We've got labs asking for a benchtop XYZ-theta gantry with a gripper. Their sample parts, 5 to 35 mm wide, up to 60 mm tall and up to 0.5 kg, hang in overhead nests, and people lift them out from underneath by hand. I want a machine that takes a part from below, carries it across, turns it and puts it up into another nest. Figure on 20 a year, with parts and assembly near 6,000 dollars each.

The nests cover 400 x 400 mm, and their underside is 500 mm above the bench top. The fingers have to get 50 mm up into them. With the head lowered, the whole machine and its part must pass beneath. Give me 200 mm/s across, 40 mm/s up and down, and a half turn in 0.6 s. It must be able to keep turning the same way and never unwind. The bay is 1.0 m wide and 1.1 m deep, and everything that moves has to stay inside it, apart from the leads to the supply and the computer. Two people carry it in, so 30 kg at most. Labs also bolt cameras and fixtures beside it with M6 screws on a 25 mm grid, so they need a deck for that.

The room is clean and dry. The bench gives us 48 V DC at 3.75 A, of which we may draw 130 W, with the stop button in that lead. When someone hits it, the head mustn't sink and the part mustn't fall to the deck. One USB lead goes to the computer, and the operator should be able to jog the three linear axes and the turn at the machine without it.

The designer's answer:

**Working from underneath**

The fingers point up, so at the top of its lift the head is the highest thing on the machine. Their tips must reach 550 mm above the bench, and everything must drop below 500 mm. A 150 mm lift puts the tips between 457 and 607 mm. The level axes get 450 mm each for the 400 mm field.

Estimated masses set the loads. The head, gripper and part weigh 2.3 kg, the column with its stage 1.8 kg, and everything X moves 8 kg. The head's 23 N sits 149 mm in front of the bridge. With the column, that tips the bridge by 23 x 149 + 18 x 50 = 4.3 N m.

**Layouts weighed**

| Choice | Taken | Alternative, and why it loses |
|---|---|---|
| Carrying Y | bridge on two X stages, 300 mm apart | One X stage with a cantilever: 40 N at 450 mm puts 18 N m on one carriage, and guide play grows about tenfold at the far end |
| Driving X | a screw and motor each side, in step | One driven side: the other may lag, and the part is up to 350 mm from the drive |
| Lift motor | at the bottom | On top, its controller would stand at 541 mm, inside the nests; now the column ends at 440 mm |
| Holding the head | 1.27 mm lead screw | The 6.35 mm lead of X and Y needs friction above 6.35/(π x 6.35) = 0.32 to hold, so it would need a brake |
| Turning | worm from the side | A motor in line fills the axis where the slip ring must go |

**One stage, built four times**

The cost aim and 20 machines a year favour repetition over tooling. X, X and Y are the same stage, and Z is a shorter copy. All four share end plates, carriages, cheeks, controller housings and motors. Steppers with plain lead screws replace servos and ball screws for the same reason.

Each stage is a 65 mm wide channel with a size 9 rail in each wall. Two ball blocks per rail stand 30 mm apart. If one X carriage took the whole 4.3 N m, each block would see 4300/30/2 = 72 N, far below what this size carries. Two 604 bearings at the far end take the thrust, preloaded by a 0.1 mm shim.

**Force and torque, axis by axis**

| Axis | Needs | Rated | Motor's share |
|---|---|---|---|
| X | 8 kg x 2 m/s² = 16 N, plus friction | 75 N each side | 75 x 6.35/(2π x 0.6) = 126 of 400 N mm |
| Y | 4.1 kg x 2 m/s² = 8 N, plus friction | 75 N | the same |
| Z | 2.3 kg x 9.81 = 23 N | 75 N | 75 x 1.27/(2π x 0.3) = 51 of 400 N mm |
| Theta | 0.002 kg m² x 79 rad/s² = 0.16 N m | 1.2 N m | 1.2/(30 x 0.6) = 0.07 of 0.18 N m |
| Grip | 4.9 N of part weight | 10 N a jaw | 20 N x 6 mm = 120 of 170 N mm |

The motor torques are holding values, and less is left at speed. Before release the motors' 48 V curves must show enough at 1,890 rpm, and at 2,250 rpm for theta. Rubber pads with friction near 0.5 hold 2 x 10 x 0.5 = 10 N, twice the heaviest part.

**Keeping the bridge square**

Dowels place the risers on the carriages, the cross plate on the risers and the Y stage on the cross plate. The Y stage's two dowels are 400 mm apart. A 5 K difference between the pieces moves that pitch by 400 x 23e-6 x 5 = 0.05 mm, on top of machining scatter. So one dowel has a round hole and the other a slot 4.05 mm wide.

One pair of M6 screws and two dowels hold the Z stage to its bracket. The overhang pulls about 80 N on that pair.

**Turning without end**

A two-start worm drives a 60-tooth bronze wheel, 30 to 1. The far worm bearing sits in an eccentric cup, which shifts the mesh by 0.17 mm either way to set backlash. The spindle is hollow for a six-circuit slip ring. The theta axis stands 78 mm in front of the Z carriage. The gripper's plug swings at 68 mm radius and its cable at about 75, and the Z end plate is 79.8 mm away.

**Jaws**

One pinion between two racks moves both jaws equally, from closed to 40 mm open. Each rack rides on a size 7 ball guide.

The fingers stand 53 mm above their arms. With the tips 50 mm up in a nest, the arms and the 56 mm case stay below it; fingers only 24 mm above the arms would carry these 26 mm into the nest, and the case with them. The grip's 10 N acts 58 mm above the guide and loads it with 10 x 58 = 580 N mm, about a fifth of what this size bears.

**Pieces and how they are made**

| Pieces | Material | Process |
|---|---|---|
| Base plate, 650 x 650 x 12.7 | 6061 | faced equally on both sides, tapped |
| Channels | 6063 | one extruded section, milled |
| Carriages, cheeks, end and motor plates, risers, brackets, housings, motor mount, gripper base and body | 6061 | milled, anodised; press and bearing seats masked |
| Cross plate, 632 long | 6061 | routed; all dowel holes in one set-up |
| Covers, lids, chain tray | 5052 | laser cut; tray bent |
| Chain feet and arm | 6061 | laser cut, tapped |
| Bearing retainer | stainless 304 | laser cut, tapped |
| Worm | 16MnCr5 | turned, hardened, journals ground |
| Worm wheel | phosphor bronze | turned, hobbed |
| Spindle, eccentric cup | stainless 303 | turned |
| Pinion | stainless 303 | turned, hobbed |
| Racks | brass | milled, teeth cut |
| Rotary table, bearing cap, knobs | 6061 | turned, anodised |
| Fingers | 6061, bare | milled |
| Six like controller boards | FR4 | six layers |

None of these is cast or moulded. Motors with encoders, screws with nuts, guides, bearings, couplings, slip ring, connectors and drag chains are bought.

**Cables**

Power and data run as one daisy chain: left X, right X, Y, Z, theta, slip ring, gripper. Drag chains serve X and Y. Their bends stay above 28 mm radius at both ends of travel. The theta cable hangs in a free loop beside the column. A separate cable gives both X motors the same steps.

**Assembly and service**

1. Build the four stages. Tighten each lead nut with the carriage at the far end, where the screw centres it.
2. Set both X stages on the plate with their risers, and bolt down the left one. Add the cross plate, run the bridge from end to end, and only then bolt the right X stage, which the bridge has drawn parallel.
3. Add the Y stage, column bracket and Z stage.
4. Build the rotary stage, run in the gear and set its backlash. Fit head, gripper, chains and cables.

The rail screws are reached from outside, under the side covers, so a worn rail can be changed.

**Check against the brief**

The model still has the present gripper motor and case, and it lacks the jaw springs that the table calls for.

| Target | Verdict |
|---|---|
| 400 x 400 mm field | met: 450 x 450 |
| 50 mm into the nests | met: with the tips at 550, the finger arms reach 550 - 53 = 497 mm and the screws on the gripper's case 2 mm less, so the nest has to admit only the fingers |
| Pass under 500 mm | met with the present gripper: column 440, fingertips 457, top of a 60 mm part about 464 when it stands on the finger arms, and 495 when its lowest 20 mm fill the pads; it may not be held any higher. To be checked again with any taller case, as only 5 mm are left |
| Parts 5 to 35 mm wide | met: 0 to 40 |
| 0.5 kg | grip force suffices on paper; to be tested |
| 200 mm/s across | to be tested under load; the screw turns at 1,890 rpm |
| 40 mm/s lift | to be tested under load; geared for 48 |
| Half turn in 0.6 s | 180/450 + 0.1 = 0.5 s; to be tested |
| Endless turning | the slip ring allows it, with about 5 mm between the gripper's cable and the column, and 3 mm between it and the motor mount below; the cable must keep its shape, for which it needs a clip on the gripper that isn't in the model yet |
| Bay 1.0 x 1.1 m | met: about 0.85 x 0.92 m with chains and cables |
| 30 kg | met: about 26 kg, estimated |
| M6 on 25 mm | met; where the bridge and column pass, fixtures must stay under 45 mm |
| 48 V, 130 W | 48 V met. All axes at full force and speed deliver 68 W, for which the motors must give 119 W through screws and worm. That leaves too little for motor and board losses, so they can't all do it at once. Normal moves need far less force, but their losses are still to be worked out, and the firmware must hold the total draw to 130 W; to be tested |
| Head stays up without power | the fine screw needs friction of only 0.064; to be tested with vibration |
| Part doesn't fall | missed: the jaws go slack, and the part drops up to 36 mm onto the finger arms or cover; a tall one may tip. Before release a spring must press each jaw shut with 10 N even on the narrowest part, to be tested with 0.5 kg at 60 mm tall and the power cut on the move; opening against it takes 120 of the motor's 170 N mm before friction, and more as the spring tightens, so the motor may have to grow, and the gripper's case with it |
| One USB lead, jogging by hand | met: a knob on each stage and on theta |
| 6,000 dollars | not costed; the shared stage, plain screws and lack of moulds serve it, but quotes for the pieces and the hours of assembly must be added up first |

Trade-offs, and what they leave open:

- With a 5 mm root and 470 mm free, the long screws start to whirl near 2,600 rpm. Their 240 mm/s top speed needs 2,270 rpm, more than the usual 80% of that. It must be cut to 220 mm/s, or 2,080 rpm, which still covers the 200 mm/s asked for.
- The rails fit their grooves with 0.05 mm play, and some will need fitting by hand.
- The spindle's right-hand nut relies on thread locker in one direction of turning. The locker's breakaway torque has yet to be compared with the bearings' drag and the spindle's inertia.
- The cross plate and both brackets aren't tumbled, so their edges need breaking by hand.
- The indicators on the theta and gripper boards can't be seen from outside.

design.py (build123d, millimetres) builds the pieces and their assembly, and ends with product, the parts list, where each made piece names the folder of its shop programs. Its other words: bodies: what moves as one, the first standing still; joins: how the copies of a body hold; joints: a tree, each at 0 in the pose drawn; stops: copies that meet at the end of a range; loops: pins that close a linkage; couples: gears, screws, belts and cables; cables: drawn only; order: each copy with the way it comes from, and how far; show: about six seconds of the product at work; yearly: how many are made in a year; spec: the ratings, loads, sizes and flows of such a product; drives: what moves each axis; tools: tool points with their payload. Part 1 of 3:

FILE: design.py
"""Benchtop XYZ-theta gantry: four lead screw stages, a worm-driven rotary stage and a parallel gripper."""
import math
from contextlib import contextmanager

from build123d import *


X, Y, Z = Vector(1, 0, 0), Vector(0, 1, 0), Vector(0, 0, 1)


def corners(a, b):
    return [(i * a, j * b) for i in (-1, 1) for j in (-1, 1)]


def ring_of(radius, count, start=0):
    return [(radius * math.cos(math.radians(start + 360 * k / count)), radius * math.sin(math.radians(start + 360 * k / count))) for k in range(count)]


# ---------------------------------------------------------------- fasteners
PITCH = {2: 0.4, 2.5: 0.45, 3: 0.5, 4: 0.7, 6: 1}
CLEARANCE = {2: 2.4, 2.5: 2.9, 3: 3.4, 4: 4.5, 6: 6.6}
COUNTERBORE = {2: 4.2, 2.5: 5, 3: 6, 4: 8, 6: 11}
SINK = {2: 2, 2.5: 2.7, 3: 3.2, 4: 4.4, 6: 3.5}  # M6 for button heads
DOWEL_LENGTH, DOWEL_PROUD = {2.5: 6, 3: 8, 4: 10}, {2.5: 3, 3: 4, 4: 4}  # ISO 2338
DOWEL_PRESS, DOWEL_SLIP = {2.5: 2.48, 3: 2.98, 4: 3.98}, {2.5: 2.53, 3: 3.03, 4: 4.03}
LEAD_IN, SLIP, M3_TAP = 0.4, 0.05, 7.5
PRELOAD_SHIM = 0.1  # between the outer rings of a bearing pair, picked to suit its play; the nut draws the inner rings together

# ---------------------------------------------------------------- breadboard, M6 on a 25 grid
PLATE_WIDTH, PLATE_THICK, PLATE_CORNER, PLATE_EDGE, GRID = 650, 12.7, 3, 1, 25
PLATE_DEPTH = 650
FOOT_D, FOOT_HIGH, FOOT_SPACING = 20, 3, 275
DECK = FOOT_HIGH + PLATE_THICK

# ---------------------------------------------------------------- linear stage: x from the motor face, z from the underside
LONG_TRAVEL, SHORT_TRAVEL = 450, 150
STAGE_WIDTH, CHANNEL_HIGH, CHANNEL_WALL, CHANNEL_FLOOR = 65, 27, 7, 6.5
HALF = STAGE_WIDTH / 2
REBATE_FROM, COVER_FROM, COVER_THICK, COVER_PLAY = 6, 13, 1, 0.5  # a strip lies flush in each wall's rebate, over the rail's screws
COVER_SCREW_PITCH, COVER_SCREW_Z, WALL_Y = 150, 21, HALF - COVER_THICK
MOTOR_PLATE_THICK, MOTOR_PLATE_HIGH, END_PLATE_THICK, END_PLATE_HIGH = 7, 43, 12, 34
CARRIAGE_TOP, CARRIAGE_THICK = 35.8, 7.3
CARRIAGE_UNDER = CARRIAGE_TOP - CARRIAGE_THICK
BUMPER_D, BUMPER_HIGH, BUMPER_Z = 6, 2, 20
BUFFER_D, BUFFER_HIGH, BUFFER_THREAD, BUFFER_PLAY = 8, 8, 4, 0.2
BUFFER_SEAT, BUFFERS = BUFFER_HIGH - BUMPER_HIGH, [(side * 12.5, 15) for side in (-1, 1)]
HOME = MOTOR_PLATE_THICK + BUMPER_HIGH + HALF
SLOT_PITCH, SLOT_PLAY = 50, 4
SCREW_Z, SCREW_D, SCREW_LEAD, SCREW_START = 22, 6.35, 6.35, 24
FINE_LEAD, SCREW_RPM = 1.27, 2270  # the upright stage's lead of 4 degrees locks itself
SHAFT_D, SHAFT_FLAT = 5, 2
COUPLING_D, COUPLING_LENGTH, COUPLING_X, COUPLING_SCREWS = 14, 20, 13, (3.5, 16.5)
PLATE_SCREWS, CHANNEL_TAP = [(side * 28.5, z) for side in (-1, 1) for z in (4, 23.5)], 8.5
PLATE_DOWELS = [(side * 28.5, 10.5) for side in (-1, 1)]
THRUST_BEARING, SCREW_NUT, NUT_ROOM_D, NUT_ROOM = (4, 12, 4), 2, 12.5, 0.8  # 604 and a thin M4 nut
RETAINER_SCREWS = ring_of(9.6, 3, -90)
RETAINER_HOLE, RETAINER_THICK, RETAINER_CORNER, RETAINER_PLAY = 10.5, 2, 3, 0.1
RETAINER_GAP = 0.3  # the retainer stands off its recess's floor, so that it clamps the narrowest bearings too
THRUST_SEAT = RETAINER_THICK + 2 * THRUST_BEARING[2] + PRELOAD_SHIM
SHEET = 1.5
RAIL_Z, RAIL_GROOVE, RAIL_PLAY, RAIL_END_PLAY = 17.5, 1.5, 0.05, 0.5
RAIL_SCREW_PITCH, RAIL_SINK = 20, 2.4  # the MGN9 rail's own pitch, with a screw in every hole
RAIL_Y = HALF - CHANNEL_WALL + RAIL_GROOVE
GUIDE_9 = dict(rail=(9, 6.5), rail_thread=4, block=(28.9, 20), high=10, lift=2, holes=(5, 7.5), thread=3, deep=3)  # MGN9C on MGNR9T
BLOCKS, BLOCK_TOP = (-15, 15), RAIL_Z + GUIDE_9["block"][1] / 2  # two on each rail carry the column's moment as a couple
BLOCK_SCREWS = [(block + x, RAIL_Z + z) for block in BLOCKS for x, z in corners(*GUIDE_9["holes"])]
CHEEK_THICK, CHEEK_BOTTOM, CHEEK_CORNER, CHEEK_LEDGE, CHEEK_SCREW, CHEEK_DOWEL = 6.5, 7, 6, 1.5, 26, 30
CHEEK_RECESS, CHEEK_RECESS_WIDTH, CHEEK_DOWEL_DEEP = 3, 16.5, 3.5
CHEEK_OUT = RAIL_Y - GUIDE_9["high"]
CHEEK_IN, CHEEK_Y = CHEEK_OUT - CHEEK_THICK, CHEEK_OUT - CHEEK_THICK / 2
NUT_FROM, NUT_TO, NUT_WIDTH, NUT_SCREWS = 8, 32, 19, [(17, -6.25), (17, 6.25)]
MAGNET_D, MAGNET_HIGH, MAGNET_POCKET, CHEEK_MAGNET = 3, 2, 3.1, (0, 10.5)
HALL_SCREW, HALL_HIGH, HALL_WAY, SLEEVE_LENGTH = (35, 3.5), 4.5, (23.5, 10), 7
CARRIAGE_M6 = [(x * GRID / 2, y * GRID) for x in range(-2, 3) for y in (-1, 1)] + [(x * GRID / 2, y * GRID / 2) for x in (-1, 0, 1) for y in (-1, 1)] + [(0, 0), (GRID / 2, 0)]
UNC_8_32, CARRIAGE_8_32 = 4.17, corners(6.35, 19.05) + corners(19.05, 19.05)
CARRIAGE_DOWELS = [(-27, 0), (27, 0)]
COUPLING_RELIEF = 1.3
LONG_DOWELS, SHORT_DOWELS = (66, 466), (30, 66)
DOWEL_SLOT_WIDTH, DOWEL_SLOT_PLAY = 4 + SLIP, 2  # a long channel's near dowel places it; the far one lies in a slot, and sets only its direction

# NEMA 17 and NEMA 11 faces: M3 on 31, M2.5 on 23, pilot 22
PILOT_D, PILOT_HIGH, PILOT_SEAT, MOTOR_SINK = 22, 2, 2.5, 2.8
STAGE_MOTOR = dict(size=42.3, length=48, bell=11.5, holes=15.5, thread=3, deep=4.5, shaft=22, corner=4)
THETA_MOTOR = dict(size=28.2, length=55, bell=9, holes=11.5, thread=2.5, deep=3.5, shaft=13, corner=1.5)
GRIP_MOTOR = dict(size=42.3, length=23, bell=5, holes=15.5, thread=3, shaft=18, corner=4)
ENCODER_D, ENCODER_LENGTH = 22, 11.5

# ---------------------------------------------------------------- controller
BOARD_LENGTH, BOARD_WIDTH, BOARD_THICK, BOARD_CORNER, BOARD_HOLE = 46, 44, 1.6, 3.5, 2.7
BOARD_SCREWS = corners(19.5, 18.5)
HEADERS = {"in": (-18.5, -6), "out": (-18.5, 6), "power": (-11.9, -16.4), "motor": (9.5, 18), "encoder": (-1.2, 18), "knob": (-10, 18), "home": (11.5, -18), "lockstep": (19.4, 7.2)}
INDICATOR = (20, 13.5)
ROOM_LENGTH, ROOM_WIDTH, ROOM_CORNER, PAD, PAD_HIGH = 49, 48, 6, 8, 3  # the bare pads meet only the board's earth
CASE_BACK, CASE_FRONT, CASE_SIDE, CASE_BOTTOM, CASE_TOP, CASE_FLOOR, PANEL = -106, -48.5, 22, 2.5, 41, 1.5, 6
ROOM_X, ROOM_Y = CASE_BACK + PANEL + ROOM_LENGTH / 2, 6
CASE_SCREWS = [(27.5, 30.5), (27.5, 37.5)]
LID_SCREWS = [(-102.5, 28.5), (-102.5, -18), (-49, 29), (-18, 27.5)]
PANEL_Z, KNOB_Y, OUT_Y, IN_Y = 28, 19, 5, -9
LOCKSTEP, BLANK_HEAD_D, BLANK_HEAD = (-2, 17), 10, 1.5
TERMINAL_X, TERMINAL_Z, TERMINAL_SCREW, TERMINAL_HOLE = -82, 30, 10, 9
SOCKET_THREAD, SOCKET_PITCH, BUSHING_D, BUSHING_LENGTH, BUSHING_HOLE = 8, 0.5, 7, 9, 7.1
KNOB_D, KNOB_LENGTH, KNOB_BORE, KNOB_BORE_DEEP, KNOB_SCREW, KNOB_FLAT, KNOB_CROWN = 12, 11, 6, 9, 4, 1.5, 0.8
PLUG_ELBOW, PLUG_TAIL, PLUG_LENGTH = 26, 16, 38
LIGHT_PIPE_D, LIGHT_PIPE_HOLE, LIGHT_PIPE_AT = 3, 2.93, (ROOM_X + INDICATOR[0], ROOM_Y + INDICATOR[1])
ENCODER_GAP, DUCT_WIDTH, DUCT_HIGH, DUCT_HOLE, DUCT_LENGTH = 24, 4, 10, 4.5, 53

# ---------------------------------------------------------------- gantry
X_SPACING, X_MOTOR_FACE, X_AT = 300, 354, 175
Y_MOTOR_FACE, Y_AT = 245, 172
Z_MOTOR_FACE, Z_AT = DECK + 186, 150
RISER_HIGH, RISER_SINK, RISER_WINDOW = 36, 8, (40, 32)
RISER_SCREWS, RISER_TAPS = corners(GRID, GRID), corners(GRID / 2, GRID)
CROSS_FROM, CROSS_TO, CROSS_THICK = -282, 350, 10
CROSS_SCREWS = [(side * X_SPACING / 2 + x, y) for side in (-1, 1) for y, x in RISER_TAPS]
CROSS_DOWELS = [(side * X_SPACING / 2, y) for side in (-1, 1) for y, _ in CARRIAGE_DOWELS]
BOLTED_SLOTS = (0, 5, 9)
BRIDGE_Y = X_MOTOR_FACE - HOME - X_AT
CROSS_Z = DECK + CARRIAGE_TOP + RISER_HIGH
Y_SEAT = CROSS_Z + CROSS_THICK
COLUMN_X = Y_MOTOR_FACE - HOME - Y_AT
COLUMN_FACE, COLUMN_WALL, COLUMN_HIGH = 35.5, 10, 144
COLUMN_START = Z_MOTOR_FACE - Y_SEAT - CARRIAGE_TOP
BRACKET_FOOT, BRACKET_WEB, BRACKET_ROOT = 9.5, 8, 6
LOOP_CLIP = (55, -25)  # on the column bracket's back, below the head's lowest place, so that the theta cable's free loop stays wide
COLUMN_SCREWS = [(-GRID / 2, GRID / 2), (GRID / 2, GRID / 2), (-GRID, -GRID), (GRID, -GRID)]
HEAD_WIDTH, HEAD_REACH, SHELF_THICK, SHELF_RISE = 60, 78, 12, 50
HEAD_SCREWS = [(side * GRID, -SHELF_RISE) for side in (-1, 1)]
SHELF_FRONT, GUSSET_WIDTH, GUSSET_DROP, GUSSET_ROOT = -42, 30, 56, 10
GUSSET_RIM, GUSSET_CORNER = 6, 6  # a window lightens the gusset
SHELF_SCREWS = [(side * 24, y) for side in (-1, 1) for y in (-35, 23)]
SHELF_WAY = 10.5

# ---------------------------------------------------------------- drag chains
LINK_PITCH, LINK_HIGH, LINK_WIDTH, LINK_INSIDE, LINK_BEND, LINK_PLAY = 20, 15, 27, 20, 42, 3
LINK_SEAT, LINK_FLOOR, LINK_SCREW, LINK_SCREW_SIDE = 8, 2.5, 18, 5
CHAIN_FOOT_THICK, CHAIN_FOOT_X, CHAIN_FOOT_OUT, CHAIN_FOOT_Y = 6, 312.5, 32, 300
TRAY_FROM, TRAY_TO, TRAY_WIDTH, TRAY_TOP, TRAY_FLANGE, TRAY_LIP = -282, -62, 38, 13.7, 15, 9
TRAY_SCREWS, Y_CHAIN_START, Y_CHAIN_BACK = (-265, -205, -95), -93, 51
ARM_X, ARM_WIDTH, ARM_THICK, ARM_SCREWS = 12.5, 13, 4, (8, 26)
CLINCH_HOLE = 4.2

# ---------------------------------------------------------------- rotary stage: z from the housing's underside
ROTARY_FRONT, ROTARY_HIGH, ROTARY_CORNER = -53, 31, 1.5
STEP_WIDTH, STEP_ROOT = 13, 6  # the front left corner steps back to the shelf's edge
APRON_WIDTH, APRON_DROP, APRON_PLAY = 30, 14, 0.1  # the front right hangs over the shelf's edge, which squares the housing about its pilot
WORM_MODULE, WORM_STARTS, HELIX, WORM_LENGTH, WORM_NECK, WHEEL_TEETH = 0.8, 2, 10, 16, 6.8, 60
WORM_PITCH_D, WHEEL_PITCH_D = WORM_MODULE * WORM_STARTS / math.sin(math.radians(HELIX)), WORM_MODULE * WHEEL_TEETH / math.cos(math.radians(HELIX))
WORM_LEAD = math.pi * WHEEL_PITCH_D * WORM_STARTS / WHEEL_TEETH
WORM_Y, WORM_Z = -(WHEEL_PITCH_D + WORM_PITCH_D) / 2, 22
WORM_TAIL, WORM_END, WORM_FLAT, WORM_CHAMFER, MOUNT_SPIGOT = -22, 41.5, 9, 1, 2
WORM_BEARING, TABLE_BEARING = (5, 13, 4), (20, 32, 7)  # 695 and 6804
WORM_SHOULDERS = (WORM_TAIL + WORM_BEARING[2], HEAD_WIDTH / 2 - MOUNT_SPIGOT - WORM_BEARING[2])
CUP_SEAT, CUP_THROW, CUP_RELIEF, CUP_SLOT, CUP_SCREW = 16, 0.3, 1, 1.5, 4  # turning the cup moves the mesh by 0.17 either way
CUP_D, CUP_NECK_D, CUP_NECK, CUP_LENGTH, CUP_Z = CUP_SEAT - 0.03, 15, 4, HEAD_WIDTH / 2 + WORM_SHOULDERS[0], WORM_Z - CUP_THROW
WHEEL_WIDTH, WHEEL_BACKLASH, WHEEL_HUB_D, WHEEL_PILOT_D, WHEEL_PILOT, GEAR_ROOM_D = 6, 0.03, 23.5, 33, 1.5, 51
CAP_D, CAP_THICK, CAP_SPIGOT, CAP_ROOM_D, CAP_SCREWS = 46, 5, 2, 28, ring_of(19.5, 4, 45)
CAP_SEAT, CAP_SPIGOT_D, CAP_FLOOR = CAP_D + 2 * SLIP, TABLE_BEARING[1] - SLIP, -1
CAP_GAP = 0.3  # the flange stands off, so that the spigot clamps the outer rings
BEARING_TOP = CAP_SPIGOT + 2 * TABLE_BEARING[2] + PRELOAD_SHIM
SPINDLE_FLANGE, HUB_BOTTOM = CAP_SPIGOT + PRELOAD_SHIM / 2, BEARING_TOP - PRELOAD_SHIM / 2
WHEEL_BOTTOM, WHEEL_TOP = WORM_Z - WHEEL_WIDTH / 2, WORM_Z + WHEEL_WIDTH / 2
WHEEL_BORE, GEAR_ROOM_FLOOR = TABLE_BEARING[0] + 0.03, WHEEL_BOTTOM - 1
SPINDLE_LENGTH, SPINDLE_ROOM_D, SPINDLE_ROOM, SPINDLE_RELIEF, THREAD_START = 33, 14, 15, (23.35, 26, 18.4), 0.7
SPANNER_SLOT, SPANNER_DEEP = 3, 1.5
RING_D, RING_LENGTH, RING_FLANGE_D, RING_FLANGE, RING_SCREWS, LEAD_BORE = 12.4, 19, 24, 1.5, ring_of(9, 3, 30), 5.1
RING_SEAT = RING_D + 2 * SLIP
TABLE_D, TABLE_UNDER, TABLE_TOP = 60, 31.5, 37
TABLE_SKIRT_D, TABLE_ROOF, TABLE_PILOT_D, TABLE_PILOT, TABLE_HOLE = 48, 33.5, 20, 1.5, 12
WHEEL_SCREWS, WHEEL_SINK, TABLE_SCREWS = ring_of(20, 4, 45), 5, ring_of(20, 4)
MOUNT_LENGTH, MOUNT_WIDTH, MOUNT_HIGH, MOUNT_FLANGE, MOUNT_BORE, MOUNT_LIP, MOUNT_SEAT = 26, 44, 28, 6, 16, 1.5, 9
MOUNT_SCREWS, MOUNT_COUPLING = [(-18, 5), (18, -9)], 2.5
PROBE_D, PROBE_LENGTH, PROBE_BOOT_D, PROBE_BOOT, PROBE_HOLE = 4, 14, 7, 10, 4.1
ROTARY_PROBE, ROTARY_PROBE_SCREW, TABLE_MAGNET = (-25, 14), 22, 27.3
ROTARY_ROOM_Y, ROTARY_ROOM_DEEP, ROTARY_PANEL_Z = 51.5, 29, 8
ROTARY_GROMMET_Y, ROTARY_SOCKET_Y, ROTARY_KNOB_Y, GROMMET_HOLE = 37.5, 50.5, 64.5, 6.4
THETA_AT = -45

# ---------------------------------------------------------------- gripper: x along the jaws, z from the table
GRIPPER_SIZE, GRIPPER_CORNER, GRIPPER_FLOOR, GRIPPER_SEAM, GRIPPER_TOP = 56, 1.5, 6.5, 30, 67.5
GRIPPER_SCREWS = corners(25, 24.5)
GRIPPER_SEAT, GRIP_WAY_DEEP = 2, 5
GRIP_MOTOR_FACE, GRIP_DECK, GRIP_MOTOR_ROOM, GRIP_MOTOR_SINK = 48.5, 54, 44, 3
GUIDE_7 = dict(rail=(7, 4.8), rail_thread=3, block=(22.5, 17), high=8, lift=1.5, holes=(4, 6), thread=2, deep=2.5)  # MGN7C
JAW_Y, JAW_RAIL, JAW_RAIL_SCREWS = 15.5, 44, (-7.5, 7.5)
JAW_GROOVE, JAW_GROOVE_PLAY, JAW_GROOVE_END = 1, 0.03, (6, 11, 2.6)
PINION_MODULE, PINION_TEETH, PINION_HUB_D, PINION_HUB, GEAR_BACKLASH = 0.5, 24, 10.5, 6.5, 0.04
JAW_TRAVEL = 20
JAW_AT = JAW_TRAVEL / 2 + math.pi * PINION_MODULE  # one tooth past the middle of the travel
RACK_LENGTH, RACK_GAPS, RACK_THICK, RACK_CORNER, RACK_LIP, RACK_MAGNET = 25, 17, 5, 2.5, 1, (9.8, 20)
RACK_BACK = JAW_Y + GUIDE_7["block"][1] / 2 + RACK_LIP
RACK_Z, RACK_PITCH_Y = GRIP_DECK + GUIDE_7["high"], PINION_MODULE * PINION_TEETH / 2
FINGER_SIZE, FINGER_HIGH, FINGER_FOOT_WIDTH, FINGER_FOOT, FINGER_LIFT, FINGER_TIP, FINGER_SCREWS = 16, 60, 8, 7, 2.5, 1, (-8.5, 8.5)  # with the tips 50 up in a nest, the arms stay 3 below it
PAD_THICK, PAD_WIDTH, PAD_LENGTH = 0.8, 13, 20
FINGER_FACE = JAW_TRAVEL / 2 + PAD_THICK
GRIP_PROBE, GRIP_PROBE_WAY, GRIP_SOCKET, GRIP_WAY_ANGLE = (18, 59.5), (16, 24), (13, 20), 26


# ================================================================ features
def facing(way, points, across=None):
    """Places on a face that looks along way."""
    return [Location(Plane(origin=p, x_dir=across, z_dir=way)) for p in points]


def slab(x0, x1, y0, y1, z0, z1, mode=Mode.ADD):
    with Locations(((x0 + x1) / 2, (y0 + y1) / 2, (z0 + z1) / 2)):
        Box(abs(x1 - x0), abs(y1 - y0), abs(z1 - z0), mode=mode)


def boss(way, points, d, high):
    with Locations(*facing(way, points)):
        Cylinder(d / 2, high, align=(Align.CENTER, Align.CENTER, Align.MIN))


def drill(way, points, d, deep):
    with Locations(*facing(way, points)):
        Cylinder(d / 2, deep, align=(Align.CENTER, Align.CENTER, Align.MAX), mode=Mode.SUBTRACT)


def tap(way, points, size, deep):
    """A blind thread, drilled three pitches deeper."""
    drill(way, points, size, deep)
    drill(way, points, size - PITCH[size], deep + 3 * PITCH[size])


def counterbore(way, points, size, through, sink=None):
    drill(way, points, CLEARANCE[size], through)
    drill(way, points, COUNTERBORE[size], sink or SINK[size])


def seat(way, points, d, deep):
    """A fitting bore with its lead-in."""
    drill(way, points, d, deep)
    with Locations(*facing(way, points)):
        Cone(d / 2 - 0.1, d / 2 + LEAD_IN, LEAD_IN + 0.1, align=(Align.CENTER, Align.CENTER, Align.MAX), mode=Mode.SUBTRACT)


def dowel_holes(way, points, size, fit, deep=None):
    """Reamed holes for dowels, which are pressed into one piece and slip into the other."""
    inside = DOWEL_PROUD[size] if fit is DOWEL_SLIP else DOWEL_LENGTH[size] - DOWEL_PROUD[size]
    seat(way, points, fit[size], deep or inside + 1)


def turned(*profile):
    """Revolves a profile of (diameter, z) or (diameter, z, chamfer) about Z."""
    with BuildSketch(Plane.XZ) as section:
        Polygon(*[(d / 2, z) for d, z in chamfered(profile)], align=None)
    revolve(section.sketch, axis=Axis.Z)


def chamfered(profile):
    points = []
    for k, (d, z, *cut) in enumerate(profile):
        for near in (profile[k - 1], profile[(k + 1) % len(profile)]) if cut else [None]:
            share = cut[0] / math.hypot((near[0] - d) / 2, near[1] - z) if cut else 0
            points.append((d + (near[0] - d) * share, z + (near[1] - z) * share) if cut else (d, z))
    return points


def board_room(plane, deep):
    """The pocket of a controller board, with a pad in each corner."""
    with BuildSketch(plane) as room:
        RectangleRounded(ROOM_LENGTH, ROOM_WIDTH, ROOM_CORNER)
    extrude(room.sketch, amount=PAD_HIGH - deep, mode=Mode.SUBTRACT)
    with BuildSketch(plane) as between_pads:
        RectangleRounded(ROOM_LENGTH, ROOM_WIDTH - 2 * PAD, ROOM_CORNER)
        RectangleRounded(ROOM_LENGTH - 2 * PAD, ROOM_WIDTH, ROOM_CORNER)
    extrude(between_pads.sketch, amount=-deep, mode=Mode.SUBTRACT)


def gear_outline(module, teeth, backlash, helix=0):
    """Involute teeth of 20 degrees, one of them on +x."""
    slant = math.cos(math.radians(helix))
    pitch = module * teeth / 2 / slant
    base, root, tip = pitch * math.cos(math.atan(math.tan(math.radians(20)) / slant)), pitch - 1.25 * module, pitch + module
    involute = lambda r: math.tan(math.acos(min(base / r, 1))) - math.acos(min(base / r, 1))
    half = lambda r: (math.pi * pitch / teeth - backlash) / (2 * pitch) + involute(pitch) - involute(r)
    spot = lambda k, side, r: (r * math.cos(math.tau * k / teeth + side * half(r)), r * math.sin(math.tau * k / teeth + side * half(r)))
    with BuildSketch() as outline:
        with BuildLine():
            for k in range(teeth):
                ThreePointArc(*[spot(k, -1, r) for r in (root, pitch, tip)])
                Line(spot(k, -1, tip), spot(k, 1, tip))
                ThreePointArc(*[spot(k, 1, r) for r in (tip, pitch, root)])
                Line(spot(k, 1, root), spot(k + 1, -1, root))
        make_face()
    return outline.face()


def tooth_gap(module, backlash, helix=0):
    """The gap of a rack or worm as (along, height over the pitch line), from its root to beyond the tips."""
    half = lambda h: (math.pi * module / 4 + backlash / 2 + h * math.tan(math.radians(20))) / math.cos(math.radians(helix))
    return [(side * half(h * module), h * module) for side, h in ((-1, -1.25), (1, -1.25), (1, 1.25), (-1, 1.25))]


def channel_end(travel):
    return travel + 2 * HOME - MOTOR_PLATE_THICK


def nut_face(travel):
    return channel_end(travel) + THRUST_SEAT - PRELOAD_SHIM / 2


def stations(travel, pitch):
    return [HOME + k * pitch for k in range(travel // pitch + 1)]


def rail_screws(travel):
    count = int((channel_end(travel) - MOTOR_PLATE_THICK) / RAIL_SCREW_PITCH) + 1
    return [HOME + travel / 2 + (k - (count - 1) / 2) * RAIL_SCREW_PITCH for k in range(count)]


# ================================================================ made pieces: base and linear stages
def make_base_plate():
    with BuildPart() as plate:
        with BuildSketch(mode=Mode.PRIVATE) as outline:
            RectangleRounded(PLATE_WIDTH, PLATE_DEPTH, PLATE_CORNER)
        holes = [Wire.make_circle(3, Plane(at)) for at in GridLocations(GRID, GRID, PLATE_WIDTH // GRID, PLATE_DEPTH // GRID)]
        extrude(Face(outline.wire(), holes), amount=PLATE_THICK, dir=Z, clean=False)
        chamfer(plate.faces().filter_by(Plane.XY).sort_by(Axis.Z)[-1].outer_wire().edges(), PLATE_EDGE)
    return plate.part


def channel_section(bottom=0):
    inner = HALF - CHANNEL_WALL
    half = [(HALF, bottom), (HALF, REBATE_FROM), (WALL_Y, REBATE_FROM), (WALL_Y, CHANNEL_HIGH), (inner, CHANNEL_HIGH), (inner, CHANNEL_FLOOR)]
    return half + [(-y, z) for y, z in reversed(half)]


def channel(travel, dowels, dowel_slot=None):
    end = channel_end(travel)
    with BuildPart() as base:
        with BuildSketch(Plane.YZ.offset(MOTOR_PLATE_THICK)):
            Polygon(*channel_section(), align=None)
            with Locations((0, RAIL_Z)):
                Rectangle(2 * RAIL_Y, GUIDE_9["rail"][0] + RAIL_PLAY, mode=Mode.SUBTRACT)
        extrude(amount=end - MOTOR_PLATE_THICK)
        for width, deep in ((CLEARANCE[6], CHANNEL_FLOOR), (COUNTERBORE[6], SINK[6])):  # M6 or 1/4-20 on 25 x 50
            with BuildSketch(Plane.XY.offset(CHANNEL_FLOOR)):
                with Locations(*[(x, side * GRID / 2) for x in stations(travel, SLOT_PITCH) for side in (-1, 1)]):
                    SlotCenterToCenter(SLOT_PLAY, width)
            extrude(amount=-deep, mode=Mode.SUBTRACT)
        for side in (-1, 1):
            counterbore(Y * side, [(x, side * WALL_Y, RAIL_Z) for x in rail_screws(travel)], GUIDE_9["rail_thread"], CHANNEL_WALL, RAIL_SINK)
            drill(Y * side, [(x, side * WALL_Y, COVER_SCREW_Z) for x in stations(travel, COVER_SCREW_PITCH)], 2.5, CHANNEL_WALL)
        for way, x in ((-X, MOTOR_PLATE_THICK), (X, end)):
            tap(way, [(x, y, z) for y, z in PLATE_SCREWS], 3, CHANNEL_TAP)
            dowel_holes(way, [(x, y, z) for y, z in PLATE_DOWELS], 3, DOWEL_SLIP)
        drill(-Z, [(*HALL_SCREW, 0)], 2.5, CHANNEL_FLOOR)
        dowel_holes(-Z, [(x, 0, 0) for x in dowels], 4, DOWEL_SLIP, CHANNEL_FLOOR)
        if dowel_slot:
            with BuildSketch():
                with Locations((dowel_slot, 0)):
                    SlotCenterToCenter(DOWEL_SLOT_PLAY, DOWEL_SLOT_WIDTH)
            extrude(amount=CHANNEL_FLOOR, mode=Mode.SUBTRACT)
            chamfer(base.edges(Select.LAST).group_by(Axis.Z)[0], LEAD_IN)
    return base.part


def make_long_channel():
    near, far = LONG_DOWELS
    return channel(LONG_TRAVEL, [near], dowel_slot=far)


def make_short_channel():
    return channel(SHORT_TRAVEL, SHORT_DOWELS)


def side_cover(travel):
    with BuildPart() as cover:
        with BuildSketch():
            with Locations((HOME + travel / 2, COVER_FROM)):
                RectangleRounded(channel_end(travel) - MOTOR_PLATE_THICK - COVER_PLAY, CHANNEL_HIGH - COVER_FROM, 0.5, align=(Align.CENTER, Align.MIN))
        extrude(amount=COVER_THICK)
        drill(Z, [(x, COVER_SCREW_Z, COVER_THICK) for x in stations(travel, COVER_SCREW_PITCH)], CLEARANCE[2.5], COVER_THICK)
    return cover.part


def make_long_side_cover():
    return side_cover(LONG_TRAVEL)


def make_short_side_cover():
    return side_cover(SHORT_TRAVEL)


def make_motor_plate():
    thick, holes = MOTOR_PLATE_THICK, STAGE_MOTOR["holes"]
    with BuildPart() as plate:
        with BuildSketch(Plane.YZ) as outline:
            Rectangle(STAGE_WIDTH, MOTOR_PLATE_HIGH, align=(Align.CENTER, Align.MIN))
            fillet(outline.vertices().group_by(Axis.Y)[-1], 1.5)
        extrude(amount=thick)
        seat(-X, [(0, 0, SCREW_Z)], PILOT_D, PILOT_SEAT)  # NEMA 17 pilot
        drill(-X, [(0, 0, SCREW_Z)], 10, thick)
        counterbore(X, [(thick, y, SCREW_Z + z) for y, z in corners(holes, holes)], 3, thick, MOTOR_SINK)
        counterbore(X, [(thick, y, z) for y, z in CASE_SCREWS], 3, thick)
        counterbore(-X, [(0, y, z) for y, z in PLATE_SCREWS], 3, thick)
        dowel_holes(X, [(thick, y, z) for y, z in PLATE_DOWELS], 3, DOWEL_PRESS)
        drill(-X, [(0, *HALL_WAY)], CLEARANCE[3], thick)
    return plate.part


def retainer_outline(play=0):
    with BuildSketch() as outline:
        Polygon(*RETAINER_SCREWS, align=None)
        offset(amount=RETAINER_CORNER + play)
    return outline.sketch


def make_end_plate():
    thick = END_PLATE_THICK
    with BuildPart() as plate:
        with BuildSketch(Plane.YZ) as outline:
            Rectangle(STAGE_WIDTH, END_PLATE_HIGH, align=(Align.CENTER, Align.MIN))
            fillet(outline.vertices().group_by(Axis.Y)[-1], 1.5)
        extrude(amount=thick)
        recess = RETAINER_THICK + RETAINER_GAP  # the retainer bears on the outer ring, not on this floor
        extrude(Plane.YZ.shift_origin((0, 0, SCREW_Z)) * retainer_outline(RETAINER_PLAY), amount=recess, mode=Mode.SUBTRACT)
        seat(-X, [(recess, 0, SCREW_Z)], THRUST_BEARING[1], THRUST_SEAT - recess)
        drill(X, [(thick, 0, SCREW_Z)], RETAINER_HOLE, thick)
        drill(X, [(thick, 0, SCREW_Z)], NUT_ROOM_D, NUT_ROOM)
        counterbore(X, [(thick, y, SCREW_Z + z) for y, z in RETAINER_SCREWS], 2.5, thick)
        counterbore(X, [(thick, y, z) for y, z in PLATE_SCREWS + BUFFERS], 3, thick)
        drill(-X, [(0, y, z) for y, z in BUFFERS], BUFFER_D + BUFFER_PLAY, BUFFER_SEAT)
        dowel_holes(-X, [(0, y, z) for y, z in PLATE_DOWELS], 3, DOWEL_PRESS)
    return plate.part


def make_bearing_retainer():
    with BuildPart() as retainer:
        extrude(retainer_outline(), amount=RETAINER_THICK)
        drill(-Z, [(0, 0, 0)], RETAINER_HOLE, RETAINER_THICK)
        drill(-Z, [(x, y, 0) for x, y in RETAINER_SCREWS], 2.5, RETAINER_THICK)
    return retainer.part


def make_carriage():
    top, thick = CARRIAGE_TOP, CARRIAGE_THICK
    with BuildPart() as carriage:
        with BuildSketch(Plane.XY.offset(CARRIAGE_UNDER)):
            RectangleRounded(STAGE_WIDTH, STAGE_WIDTH, 1.5)
        extrude(amount=thick)
        with BuildSketch(Plane.XY.offset(CARRIAGE_UNDER)):  # at home the carriage stands over the coupling
            with Locations((-HALF, 0)):
                RectangleRounded(55, 10, 3.5)
        extrude(amount=COUPLING_RELIEF, mode=Mode.SUBTRACT)
        drill(Z, [(x, y, top) for x, y in CARRIAGE_M6], 6, thick)
        drill(Z, [(x, y, top) for x, y in CARRIAGE_8_32], UNC_8_32, thick)
        counterbore(Z, [(x, y, top) for x, y in corners(CHEEK_SCREW, CHEEK_Y) + NUT_SCREWS], 3, thick)
        dowel_holes(Z, [(x, y, top) for x, y in CARRIAGE_DOWELS], 4, DOWEL_PRESS, thick)
        dowel_holes(-Z, [(side * CHEEK_DOWEL, CHEEK_Y, CARRIAGE_UNDER) for side in (-1, 1)], 2.5, DOWEL_PRESS, CHEEK_DOWEL_DEEP)  # one cheek is the datum, the other follows its rail
    return carriage.part


def make_cheek():
    with BuildPart() as cheek:
        with BuildSketch(Plane.XZ.offset(-CHEEK_OUT)) as outline:
            with Locations((0, CHEEK_BOTTOM)):
                Rectangle(STAGE_WIDTH, CARRIAGE_UNDER - CHEEK_BOTTOM, align=(Align.CENTER, Align.MIN))
            chamfer(outline.vertices().group_by(Axis.Y)[0], CHEEK_CORNER)
        extrude(amount=CHEEK_THICK)
        slab(-HALF, HALF, CHEEK_OUT, CHEEK_OUT + CHEEK_LEDGE, BLOCK_TOP, CARRIAGE_UNDER)  # lies on the blocks' reference edges
        for x in BLOCKS:
            slab(x - CHEEK_RECESS_WIDTH / 2, x + CHEEK_RECESS_WIDTH / 2, CHEEK_IN, CHEEK_IN + CHEEK_RECESS, CHEEK_BOTTOM, CARRIAGE_UNDER, Mode.SUBTRACT)
        drill(Y, [(x, CHEEK_OUT, z) for x, z in BLOCK_SCREWS], CLEARANCE[3], CHEEK_THICK)
        drill(-Y, [(CHEEK_MAGNET[0], CHEEK_IN, CHEEK_MAGNET[1])], MAGNET_POCKET, MAGNET_HIGH)
        tap(Z, [(side * CHEEK_SCREW, CHEEK_Y, CARRIAGE_UNDER) for side in (-1, 1)], 3, M3_TAP)
        dowel_holes(Z, [(side * CHEEK_DOWEL, CHEEK_Y, CARRIAGE_UNDER) for side in (-1, 1)], 2.5, DOWEL_SLIP)
    return cheek.part


def case_outline():
    with BuildSketch() as outline:
        Polygon((CASE_BACK, -CASE_SIDE), (CASE_FRONT, -CASE_SIDE), (CASE_FRONT, CASE_SIDE), (0, CASE_SIDE), (0, HALF), (CASE_BACK, HALF), align=None)
        fillet(outline.vertices().group_by(Axis.X)[0], 1.5)
        with Locations((CASE_FRONT + 5.5, CASE_SIDE)):  # relief for the motor's corner
            Circle(5.5, mode=Mode.SUBTRACT)
    return outline.sketch


def make_controller_housing():
    with BuildPart() as housing:
        extrude(Plane.XY.offset(CASE_BOTTOM) * case_outline(), amount=CASE_TOP - CASE_BOTTOM)
        board_room(Plane((ROOM_X, ROOM_Y, CASE_TOP)), CASE_TOP - CASE_BOTTOM - CASE_FLOOR)
        slab(CASE_FRONT - 5, CASE_FRONT, -ENCODER_GAP / 2, ENCODER_GAP / 2, SCREW_Z - ENCODER_GAP / 2, CASE_TOP, Mode.SUBTRACT)  # encoder and motor lead
        slab(CASE_FRONT + 3, 0, CASE_SIDE, CASE_SIDE + DUCT_WIDTH, CASE_BOTTOM, CASE_BOTTOM + DUCT_HIGH, Mode.SUBTRACT)  # duct of the Hall lead
        drill(X, [(0, *HALL_WAY)], DUCT_HOLE, DUCT_LENGTH)
        drill(-Z, [(ROOM_X + x, ROOM_Y + y, CASE_BOTTOM) for x, y in BOARD_SCREWS], 2.5, CASE_FLOOR + PAD_HIGH)
        tap(Z, [(x, y, CASE_TOP) for x, y in LID_SCREWS], 2.5, 6)
        tap(X, [(0, y, z) for y, z in CASE_SCREWS], 3, M3_TAP)
        drill(-X, [(CASE_BACK, y, z) for y, z in ((IN_Y, PANEL_Z), (OUT_Y, PANEL_Z), LOCKSTEP)], SOCKET_THREAD, PANEL + 1)
        drill(-X, [(CASE_BACK, KNOB_Y, PANEL_Z)], BUSHING_HOLE, PANEL)
        drill(-Y, [(TERMINAL_X, -CASE_SIDE, TERMINAL_Z)], TERMINAL_HOLE, PANEL)
        drill(-Y, [(TERMINAL_X + side * TERMINAL_SCREW, -CASE_SIDE, TERMINAL_Z) for side in (-1, 1)], 2.5, PANEL)
    return housing.part


def make_controller_lid():
    with BuildPart() as lid:
        extrude(case_outline(), amount=SHEET)
        drill(Z, [(x, y, SHEET) for x, y in LID_SCREWS], CLEARANCE[2.5], SHEET)
        drill(Z, [(*LIGHT_PIPE_AT, SHEET)], LIGHT_PIPE_HOLE, SHEET)
    return lid.part


def make_controller_board():
    with BuildPart() as board:
        with BuildSketch():
            RectangleRounded(BOARD_LENGTH, BOARD_WIDTH, BOARD_CORNER)
            with Locations(*BOARD_SCREWS):
                Circle(BOARD_HOLE / 2, mode=Mode.SUBTRACT)
        extrude(amount=BOARD_THICK)
    return board.part


def make_knob():
    with BuildPart() as knob:
        turned((KNOB_BORE, 0, LEAD_IN), (KNOB_D, 0, LEAD_IN), (KNOB_D, KNOB_LENGTH, KNOB_CROWN), (0, KNOB_LENGTH), (0, KNOB_BORE_DEEP), (KNOB_BORE, KNOB_BORE_DEEP))
        drill(X, [(KNOB_D / 2, 0, KNOB_SCREW)], 3, KNOB_D / 2)
    return knob.part


# ================================================================ made pieces: brackets
def make_riser():
    with BuildPart() as riser:
        with BuildSketch():
            RectangleRounded(STAGE_WIDTH, STAGE_WIDTH, 1.5)
            RectangleRounded(*RISER_WINDOW, 8, mode=Mode.SUBTRACT)
        extrude(amount=RISER_HIGH)
        counterbore(Z, [(x, y, RISER_HIGH) for x, y in RISER_SCREWS], 6, RISER_HIGH, RISER_SINK)
        tap(Z, [(x, y, RISER_HIGH) for x, y in RISER_TAPS], 6, 12)
        dowel_holes(-Z, [(x, y, 0) for x, y in CARRIAGE_DOWELS], 4, DOWEL_SLIP)
        dowel_holes(Z, [(x, y, RISER_HIGH) for x, y in CARRIAGE_DOWELS], 4, DOWEL_PRESS, RISER_HIGH)
    return riser.part


def make_cross_plate():
    with BuildPart() as plate:
        with BuildSketch():
            with Locations(((CROSS_FROM + CROSS_TO) / 2, 0)):
                RectangleRounded(CROSS_TO - CROSS_FROM, STAGE_WIDTH, 1.5)
        extrude(amount=CROSS_THICK)
        counterbore(Z, [(x, y, CROSS_THICK) for x, y in CROSS_SCREWS], 6, CROSS_THICK)
        drill(Z, [(Y_MOTOR_FACE - HOME - k * SLOT_PITCH, side * GRID / 2, CROSS_THICK) for k in BOLTED_SLOTS for side in (-1, 1)], 6, CROSS_THICK)
        drill(Z, [(CHAIN_FOOT_X, y, CROSS_THICK) for y in (0, GRID)], 6, CROSS_THICK)
        dowel_holes(-Z, [(x, y, 0) for x, y in CROSS_DOWELS], 4, DOWEL_SLIP, CROSS_THICK)  # these four holes square Y to X
        dowel_holes(Z, [(Y_MOTOR_FACE - x, 0, CROSS_THICK) for x in LONG_DOWELS], 4, DOWEL_PRESS, CROSS_THICK)
        tap(Y, [(x, HALF, CROSS_THICK / 2) for x in TRAY_SCREWS], 3, M3_TAP)
    return plate.part


def make_column_bracket():
    back = COLUMN_FACE - COLUMN_WALL
    with BuildPart() as bracket:
        with BuildSketch(Plane.YZ) as angle:
            Polygon((-HALF, 0), (COLUMN_FACE, 0), (COLUMN_FACE, COLUMN_HIGH), (back, COLUMN_HIGH), (back, BRACKET_FOOT), (-HALF, BRACKET_FOOT), align=None)
            fillet(angle.vertices().sort_by_distance((back, BRACKET_FOOT, 0))[0], BRACKET_ROOT)
        extrude(amount=HALF, both=True)
        with BuildSketch(Plane.YZ):
            Polygon((-HALF, BRACKET_FOOT), (back, BRACKET_FOOT), (back, COLUMN_HIGH), (back - 6, COLUMN_HIGH), (-HALF, BRACKET_FOOT + 6), align=None)
        extrude(amount=BRACKET_WEB / 2, both=True)
        drill(-Z, [(x, y, 0) for x, y in COLUMN_SCREWS], CLEARANCE[6], BRACKET_FOOT)
        dowel_holes(-Z, [(x, y, 0) for x, y in CARRIAGE_DOWELS], 4, DOWEL_SLIP, BRACKET_FOOT)
        drill(-Z, [(ARM_X, -y, 0) for y in ARM_SCREWS], 3, BRACKET_FOOT)
        drill(Y, [(side * GRID / 2, COLUMN_FACE, COLUMN_START + HOME) for side in (-1, 1)], 6, COLUMN_WALL)
        dowel_holes(Y, [(0, COLUMN_FACE, COLUMN_START + x) for x in SHORT_DOWELS], 4, DOWEL_PRESS)
    return bracket.part


def make_head_bracket():
    front, bottom = HEAD_REACH - BRACKET_FOOT, -SHELF_RISE - HALF
    with BuildPart() as bracket:
        with BuildSketch(Plane.YZ) as angle:
            Polygon((SHELF_FRONT, 0), (SHELF_FRONT, -SHELF_THICK), (front, -SHELF_THICK), (front, bottom), (HEAD_REACH, bottom), (HEAD_REACH, 0), align=None)
            fillet(angle.vertices().sort_by_distance((front, -SHELF_THICK, 0))[0], BRACKET_ROOT)
        extrude(amount=HEAD_WIDTH / 2, both=True)
        tip, toe = (SHELF_FRONT, -SHELF_THICK), (front, -GUSSET_DROP)
        with BuildSketch(Plane.YZ) as gusset:
            Polygon(tip, toe, (front, bottom), (HEAD_REACH, bottom), (HEAD_REACH, -SHELF_THICK), align=None)
            fillet(gusset.vertices().sort_by_distance((*toe, 0))[0], GUSSET_ROOT)
        extrude(amount=GUSSET_WIDTH / 2, both=True)
        with BuildSketch(Plane.YZ) as window:
            Polygon(tip, toe, (front, -SHELF_THICK), align=None)
            offset(amount=-GUSSET_RIM)
            fillet(window.vertices(), GUSSET_CORNER)
        extrude(amount=GUSSET_WIDTH / 2, both=True, mode=Mode.SUBTRACT)
        slab(-HALF, HALF, front, HEAD_REACH, bottom, 0)
        drill(Y, [(x, HEAD_REACH, z) for x, z in HEAD_SCREWS], CLEARANCE[6], BRACKET_FOOT)
        dowel_holes(Y, [(0, HEAD_REACH, x - SHELF_RISE) for x, _ in CARRIAGE_DOWELS], 4, DOWEL_SLIP)
        seat(Z, [(0, 0, 0)], CAP_SEAT, SHELF_WAY)  # pilot of the rotary stage
        with BuildSketch():  # ways of the slip ring's and the probe's leads
            SlotCenterPoint((0, 20), (0, 42), 9)
            SlotCenterPoint((-15, ROTARY_PROBE[1]), (ROTARY_PROBE[0] + 1, ROTARY_PROBE[1]), 7)
        extrude(amount=-SHELF_WAY, mode=Mode.SUBTRACT)
        counterbore(-Z, [(x, y, -SHELF_THICK) for x, y in SHELF_SCREWS], 4, SHELF_THICK)
    return bracket.part


def make_chain_foot():
    with BuildPart() as foot:
        with BuildSketch() as outline:
            Polygon((-10, -23), (10, -23), (10, GRID - 9), (CHAIN_FOOT_OUT + 14, GRID - 9), (CHAIN_FOOT_OUT + 14, GRID + 9), (-10, GRID + 9), align=None)
            fillet(outline.vertices(), 3)
        extrude(amount=CHAIN_FOOT_THICK)
        drill(Z, [(0, side * GRID / 2, CHAIN_FOOT_THICK) for side in (-1, 1)], CLEARANCE[6], CHAIN_FOOT_THICK)
        drill(Z, [(CHAIN_FOOT_OUT + side * LINK_SCREW_SIDE, GRID, CHAIN_FOOT_THICK) for side in (-1, 1)], 3, CHAIN_FOOT_THICK)
    return foot.part


def make_chain_tray():
    with BuildPart() as tray:
        with BuildSketch(Plane.YZ.offset(TRAY_FROM)) as section:
            Polygon((0, -TRAY_FLANGE), (SHEET, -TRAY_FLANGE), (SHEET, -SHEET), (TRAY_WIDTH, -SHEET), (TRAY_WIDTH, TRAY_LIP), (TRAY_WIDTH - SHEET, TRAY_LIP), (TRAY_WIDTH - SHEET, 0), (0, 0), align=None)
            for corner, radius in (((SHEET, -SHEET), SHEET), ((TRAY_WIDTH - SHEET, 0), SHEET), ((0, 0), 2 * SHEET), ((TRAY_WIDTH, -SHEET), 2 * SHEET)):
                fillet(section.vertices().sort_by_distance((*corner, 0))[0], radius)
        extrude(amount=TRAY_TO - TRAY_FROM)
        drill(-Y, [(x, 0, CROSS_THICK / 2 - TRAY_TOP) for x in TRAY_SCREWS], CLEARANCE[3], SHEET)
        drill(Z, [(Y_CHAIN_START + LINK_SCREW, Y_CHAIN_BACK - HALF + side * LINK_SCREW_SIDE, 0) for side in (-1, 1)], CLINCH_HOLE, SHEET)
    return tray.part


def make_chain_arm():
    with BuildPart() as arm:
        with BuildSketch():
            RectangleRounded(ARM_WIDTH, Y_CHAIN_BACK + LINK_WIDTH / 2, 2, align=(Align.CENTER, Align.MAX))
        extrude(amount=ARM_THICK)
        drill(Z, [(0, -y, ARM_THICK) for y in ARM_SCREWS], CLEARANCE[3], ARM_THICK)
        drill(Z, [(0, side * LINK_SCREW_SIDE - Y_CHAIN_BACK, ARM_THICK) for side in (-1, 1)], 3, ARM_THICK)
    return arm.part

# ================================================================ made pieces: rotary stage
def make_rotary_housing():
    side = HEAD_WIDTH / 2
    with BuildPart() as housing:
        with BuildSketch() as plan:
            root = (STEP_WIDTH - side, SHELF_FRONT)
            Polygon((-side, HEAD_REACH), (-side, SHELF_FRONT), root, (root[0], ROTARY_FRONT), (side, ROTARY_FRONT), (side, HEAD_REACH), align=None)
            fillet(plan.vertices().sort_by_distance((*root, 0))[1:], ROTARY_CORNER)
            fillet(plan.vertices().sort_by_distance((*root, 0))[0], STEP_ROOT)
        extrude(amount=ROTARY_HIGH)
        with BuildSketch():
            with Locations((side, ROTARY_FRONT)):
                RectangleRounded(APRON_WIDTH, SHELF_FRONT - APRON_PLAY - ROTARY_FRONT, ROTARY_CORNER, align=(Align.MAX, Align.MIN))
        extrude(amount=-APRON_DROP)
        seat(-Z, [(0, 0, 0)], TABLE_BEARING[1], BEARING_TOP)
        drill(-Z, [(0, 0, 0)], CAP_ROOM_D, ROTARY_HIGH)
        drill(Z, [(0, 0, ROTARY_HIGH)], GEAR_ROOM_D, ROTARY_HIGH - GEAR_ROOM_FLOOR)
        seat(X, [(side, WORM_Y, WORM_Z)], WORM_BEARING[1], HEAD_WIDTH)
        seat(-X, [(-side, WORM_Y, CUP_Z)], CUP_SEAT, CUP_LENGTH + 0.5)
        drill(-Y, [(CUP_SCREW - side, SHELF_FRONT, CUP_Z)], 4, WORM_Y - SHELF_FRONT)
        board_room(Plane((0, ROTARY_ROOM_Y, 0), x_dir=Y, z_dir=-Z), ROTARY_ROOM_DEEP)
        drill(Z, [(y, ROTARY_ROOM_Y + x, ROTARY_HIGH) for x, y in BOARD_SCREWS], 2.5, ROTARY_HIGH - ROTARY_ROOM_DEEP + PAD_HIGH)
        tap(-Z, [(x, y, 0) for x, y in CAP_SCREWS], 2.5, 7)
        tap(-Z, [(x, y, 0) for x, y in SHELF_SCREWS], 4, 9.5)
        drill(-Z, [(*ROTARY_PROBE, 0)], PROBE_HOLE, ROTARY_HIGH)
        drill(-Z, [(*ROTARY_PROBE, 0)], PROBE_BOOT_D + 0.5, ROTARY_HIGH - PROBE_LENGTH)
        drill(-X, [(-side, ROTARY_PROBE[1], ROTARY_PROBE_SCREW)], 3, side + ROTARY_PROBE[0])
        tap(X, [(side, WORM_Y + y, WORM_Z + z) for y, z in MOUNT_SCREWS], 3, M3_TAP)
        for y, d in ((ROTARY_GROMMET_Y, GROMMET_HOLE), (ROTARY_SOCKET_Y, SOCKET_THREAD), (ROTARY_KNOB_Y, BUSHING_HOLE)):
            drill(X, [(side, y, ROTARY_PANEL_Z)], d, PANEL)
    return housing.part


def make_motor_mount():
    holes = THETA_MOTOR["holes"]
    with BuildPart() as mount:
        with BuildSketch(Plane.YZ):
            RectangleRounded(MOUNT_WIDTH, MOUNT_HIGH, 1.5)
        extrude(amount=MOUNT_FLANGE)
        with BuildSketch(Plane.YZ):
            RectangleRounded(MOUNT_HIGH, MOUNT_HIGH, 1.5)
        extrude(amount=MOUNT_LENGTH)
        boss(-X, [(0, 0, 0)], WORM_BEARING[1] - SLIP, MOUNT_SPIGOT)  # centres it in the worm's bore, and backs the bearing
        seat(X, [(MOUNT_LENGTH, 0, 0)], PILOT_D, PILOT_SEAT)  # NEMA 11 pilot
        drill(X, [(MOUNT_LENGTH, 0, 0)], MOUNT_BORE, MOUNT_LENGTH - MOUNT_LIP)
        drill(X, [(MOUNT_LENGTH, 0, 0)], RETAINER_HOLE, MOUNT_LENGTH + MOUNT_SPIGOT)
        drill(X, [(MOUNT_LENGTH, y, z) for y, z in corners(holes, holes)], CLEARANCE[2.5], MOUNT_LENGTH)
        with BuildSketch(Plane.YZ):  # open seats of the motor screws
            for y, z in corners(holes, holes):
                SlotCenterPoint((y, 1.5 * z), (y, z), 5.5)
        extrude(amount=MOUNT_SEAT, mode=Mode.SUBTRACT)
        drill(X, [(MOUNT_FLANGE, y, z) for y, z in MOUNT_SCREWS], CLEARANCE[3], MOUNT_FLANGE)
        drill(Z, [(MOUNT_COUPLING + x, 0, MOUNT_HIGH / 2) for x in COUPLING_SCREWS], CLEARANCE[4], MOUNT_HIGH / 2)  # key holes for the coupling
    return mount.part


def cup_profile():
    low, high = CUP_SCREW - CUP_NECK / 2, CUP_SCREW + CUP_NECK / 2
    return [(0, 0), (CUP_D, 0, LEAD_IN), (CUP_D, low), (CUP_NECK_D, low), (CUP_NECK_D, high), (CUP_D, high), (CUP_D, CUP_LENGTH, LEAD_IN), (0, CUP_LENGTH)]


def make_eccentric_cup():
    with BuildPart() as cup:
        turned(*cup_profile())  # the set screw's burr stays in the neck
        seat(Z, [(CUP_THROW, 0, CUP_LENGTH)], WORM_BEARING[1], WORM_BEARING[2])
        drill(Z, [(CUP_THROW, 0, CUP_LENGTH)], RETAINER_HOLE, WORM_BEARING[2] + CUP_RELIEF)
        slab(-CUP_D, CUP_D, -CUP_SLOT / 2, CUP_SLOT / 2, 0, CUP_SLOT, Mode.SUBTRACT)  # for a screwdriver
    return cup.part


def worm_profile():
    (near, far), half, top = WORM_SHOULDERS, WORM_LENGTH / 2, WORM_PITCH_D + 2 * WORM_MODULE
    return [(0, WORM_TAIL), (SHAFT_D, WORM_TAIL, LEAD_IN), (SHAFT_D, near), (WORM_NECK, near), (WORM_NECK, -half), (top, -half, WORM_CHAMFER),
            (top, half, WORM_CHAMFER), (WORM_NECK, half), (WORM_NECK, far), (SHAFT_D, far), (SHAFT_D, WORM_END, LEAD_IN), (0, WORM_END)]


def make_worm():
    with BuildPart() as groove:
        with BuildLine():
            Helix(WORM_LEAD, WORM_LEAD, WORM_PITCH_D / 2)
        with BuildSketch(Plane.XZ):
            Polygon(*[(WORM_PITCH_D / 2 + h, along) for along, h in tooth_gap(WORM_MODULE, 0, HELIX)][::-1], align=None)
        sweep(is_frenet=True)
    with BuildPart() as worm:
        turned(*worm_profile())
        for start in range(WORM_STARTS):
            for turn in range(-2, 2):
                add(Pos(0, 0, turn * WORM_LEAD) * Rot(0, 0, start * 360 / WORM_STARTS) * groove.part, mode=Mode.SUBTRACT)
        slab(SHAFT_FLAT, SHAFT_D, -SHAFT_D, SHAFT_D, WORM_END - WORM_FLAT, WORM_END, Mode.SUBTRACT)
    return worm.part


def make_worm_wheel():
    # The teeth are hobbed straight through, and the worm forms their throat: the pair is run in while the cup feeds it 0.06 deeper.
    # They then bear along 1.5 mm, with 330 MPa at the rated torque
    twist = math.degrees(WHEEL_WIDTH * math.tan(math.radians(HELIX)) / (WHEEL_PITCH_D / 2))
    teeth = Pos(0, 0, WHEEL_BOTTOM) * Rot(0, 0, -twist / 2) * gear_outline(WORM_MODULE, WHEEL_TEETH, WHEEL_BACKLASH, HELIX)
    with BuildPart() as wheel:
        add(Solid.extrude_linear_with_rotation(teeth, (0, 0, WHEEL_BOTTOM), (0, 0, WHEEL_WIDTH), twist))
        turned((0, HUB_BOTTOM), (WHEEL_HUB_D, HUB_BOTTOM), (WHEEL_HUB_D, WORM_Z), (WHEEL_PILOT_D - SLIP, WORM_Z), (WHEEL_PILOT_D - SLIP, WHEEL_TOP + WHEEL_PILOT, LEAD_IN), (0, WHEEL_TOP + WHEEL_PILOT))
        seat(-Z, [(0, 0, HUB_BOTTOM)], WHEEL_BORE, WHEEL_TOP)
        drill(Z, [(x, y, WHEEL_TOP) for x, y in WHEEL_SCREWS], 2.5, WHEEL_WIDTH)
    return wheel.part


def make_spindle():
    d, (low, high, neck) = TABLE_BEARING[0], SPINDLE_RELIEF
    with BuildPart() as spindle:
        turned((SPINDLE_ROOM_D, 0, LEAD_IN), (WHEEL_HUB_D, 0), (WHEEL_HUB_D, SPINDLE_FLANGE), (d, SPINDLE_FLANGE), (d, low), (neck, low), (neck, high), (d, high),
               (d, SPINDLE_LENGTH, THREAD_START), (LEAD_BORE, SPINDLE_LENGTH), (LEAD_BORE, SPINDLE_ROOM), (SPINDLE_ROOM_D, SPINDLE_ROOM))  # M20 x 1 for a KM4 nut
        slab(-WHEEL_HUB_D, WHEEL_HUB_D, -SPANNER_SLOT / 2, SPANNER_SLOT / 2, 0, SPANNER_DEEP, Mode.SUBTRACT)  # a blade holds it from below while a socket turns the nut
    return spindle.part


def make_bearing_cap():
    with BuildPart() as cap:
        turned((RING_SEAT, -CAP_THICK, LEAD_IN), (CAP_D, -CAP_THICK, LEAD_IN), (CAP_D, -CAP_GAP), (CAP_SPIGOT_D, -CAP_GAP), (CAP_SPIGOT_D, CAP_SPIGOT, LEAD_IN),
               (CAP_ROOM_D, CAP_SPIGOT), (CAP_ROOM_D, CAP_FLOOR), (RING_SEAT, CAP_FLOOR))
        counterbore(-Z, [(x, y, -CAP_THICK) for x, y in CAP_SCREWS], 2.5, CAP_THICK)
        drill(-Z, [(x, y, -CAP_THICK) for x, y in RING_SCREWS], 2, CAP_THICK)
    return cap.part


def make_rotary_table():
    top = TABLE_TOP + TABLE_PILOT
    with BuildPart() as table:
        turned((WHEEL_PILOT_D, WHEEL_TOP, LEAD_IN), (TABLE_SKIRT_D, WHEEL_TOP, LEAD_IN), (TABLE_SKIRT_D, TABLE_UNDER), (TABLE_D, TABLE_UNDER, LEAD_IN), (TABLE_D, TABLE_TOP, LEAD_IN),
               (TABLE_PILOT_D - SLIP, TABLE_TOP), (TABLE_PILOT_D - SLIP, top, LEAD_IN), (TABLE_HOLE, top, LEAD_IN), (TABLE_HOLE, TABLE_ROOF), (WHEEL_PILOT_D, TABLE_ROOF))
        counterbore(Z, [(x, y, TABLE_TOP) for x, y in WHEEL_SCREWS], 2.5, TABLE_TOP - WHEEL_TOP, WHEEL_SINK)
        tap(Z, [(x, y, TABLE_TOP) for x, y in TABLE_SCREWS], 3, 8)
        drill(-Z, [(TABLE_MAGNET, 0, TABLE_UNDER)], MAGNET_POCKET, MAGNET_HIGH)
    return table.part


# ================================================================ made pieces: gripper
def gripper_outline(z):
    with BuildSketch(Plane.XY.offset(z)) as outline:
        RectangleRounded(GRIPPER_SIZE, GRIPPER_SIZE, GRIPPER_CORNER)
    return outline.sketch
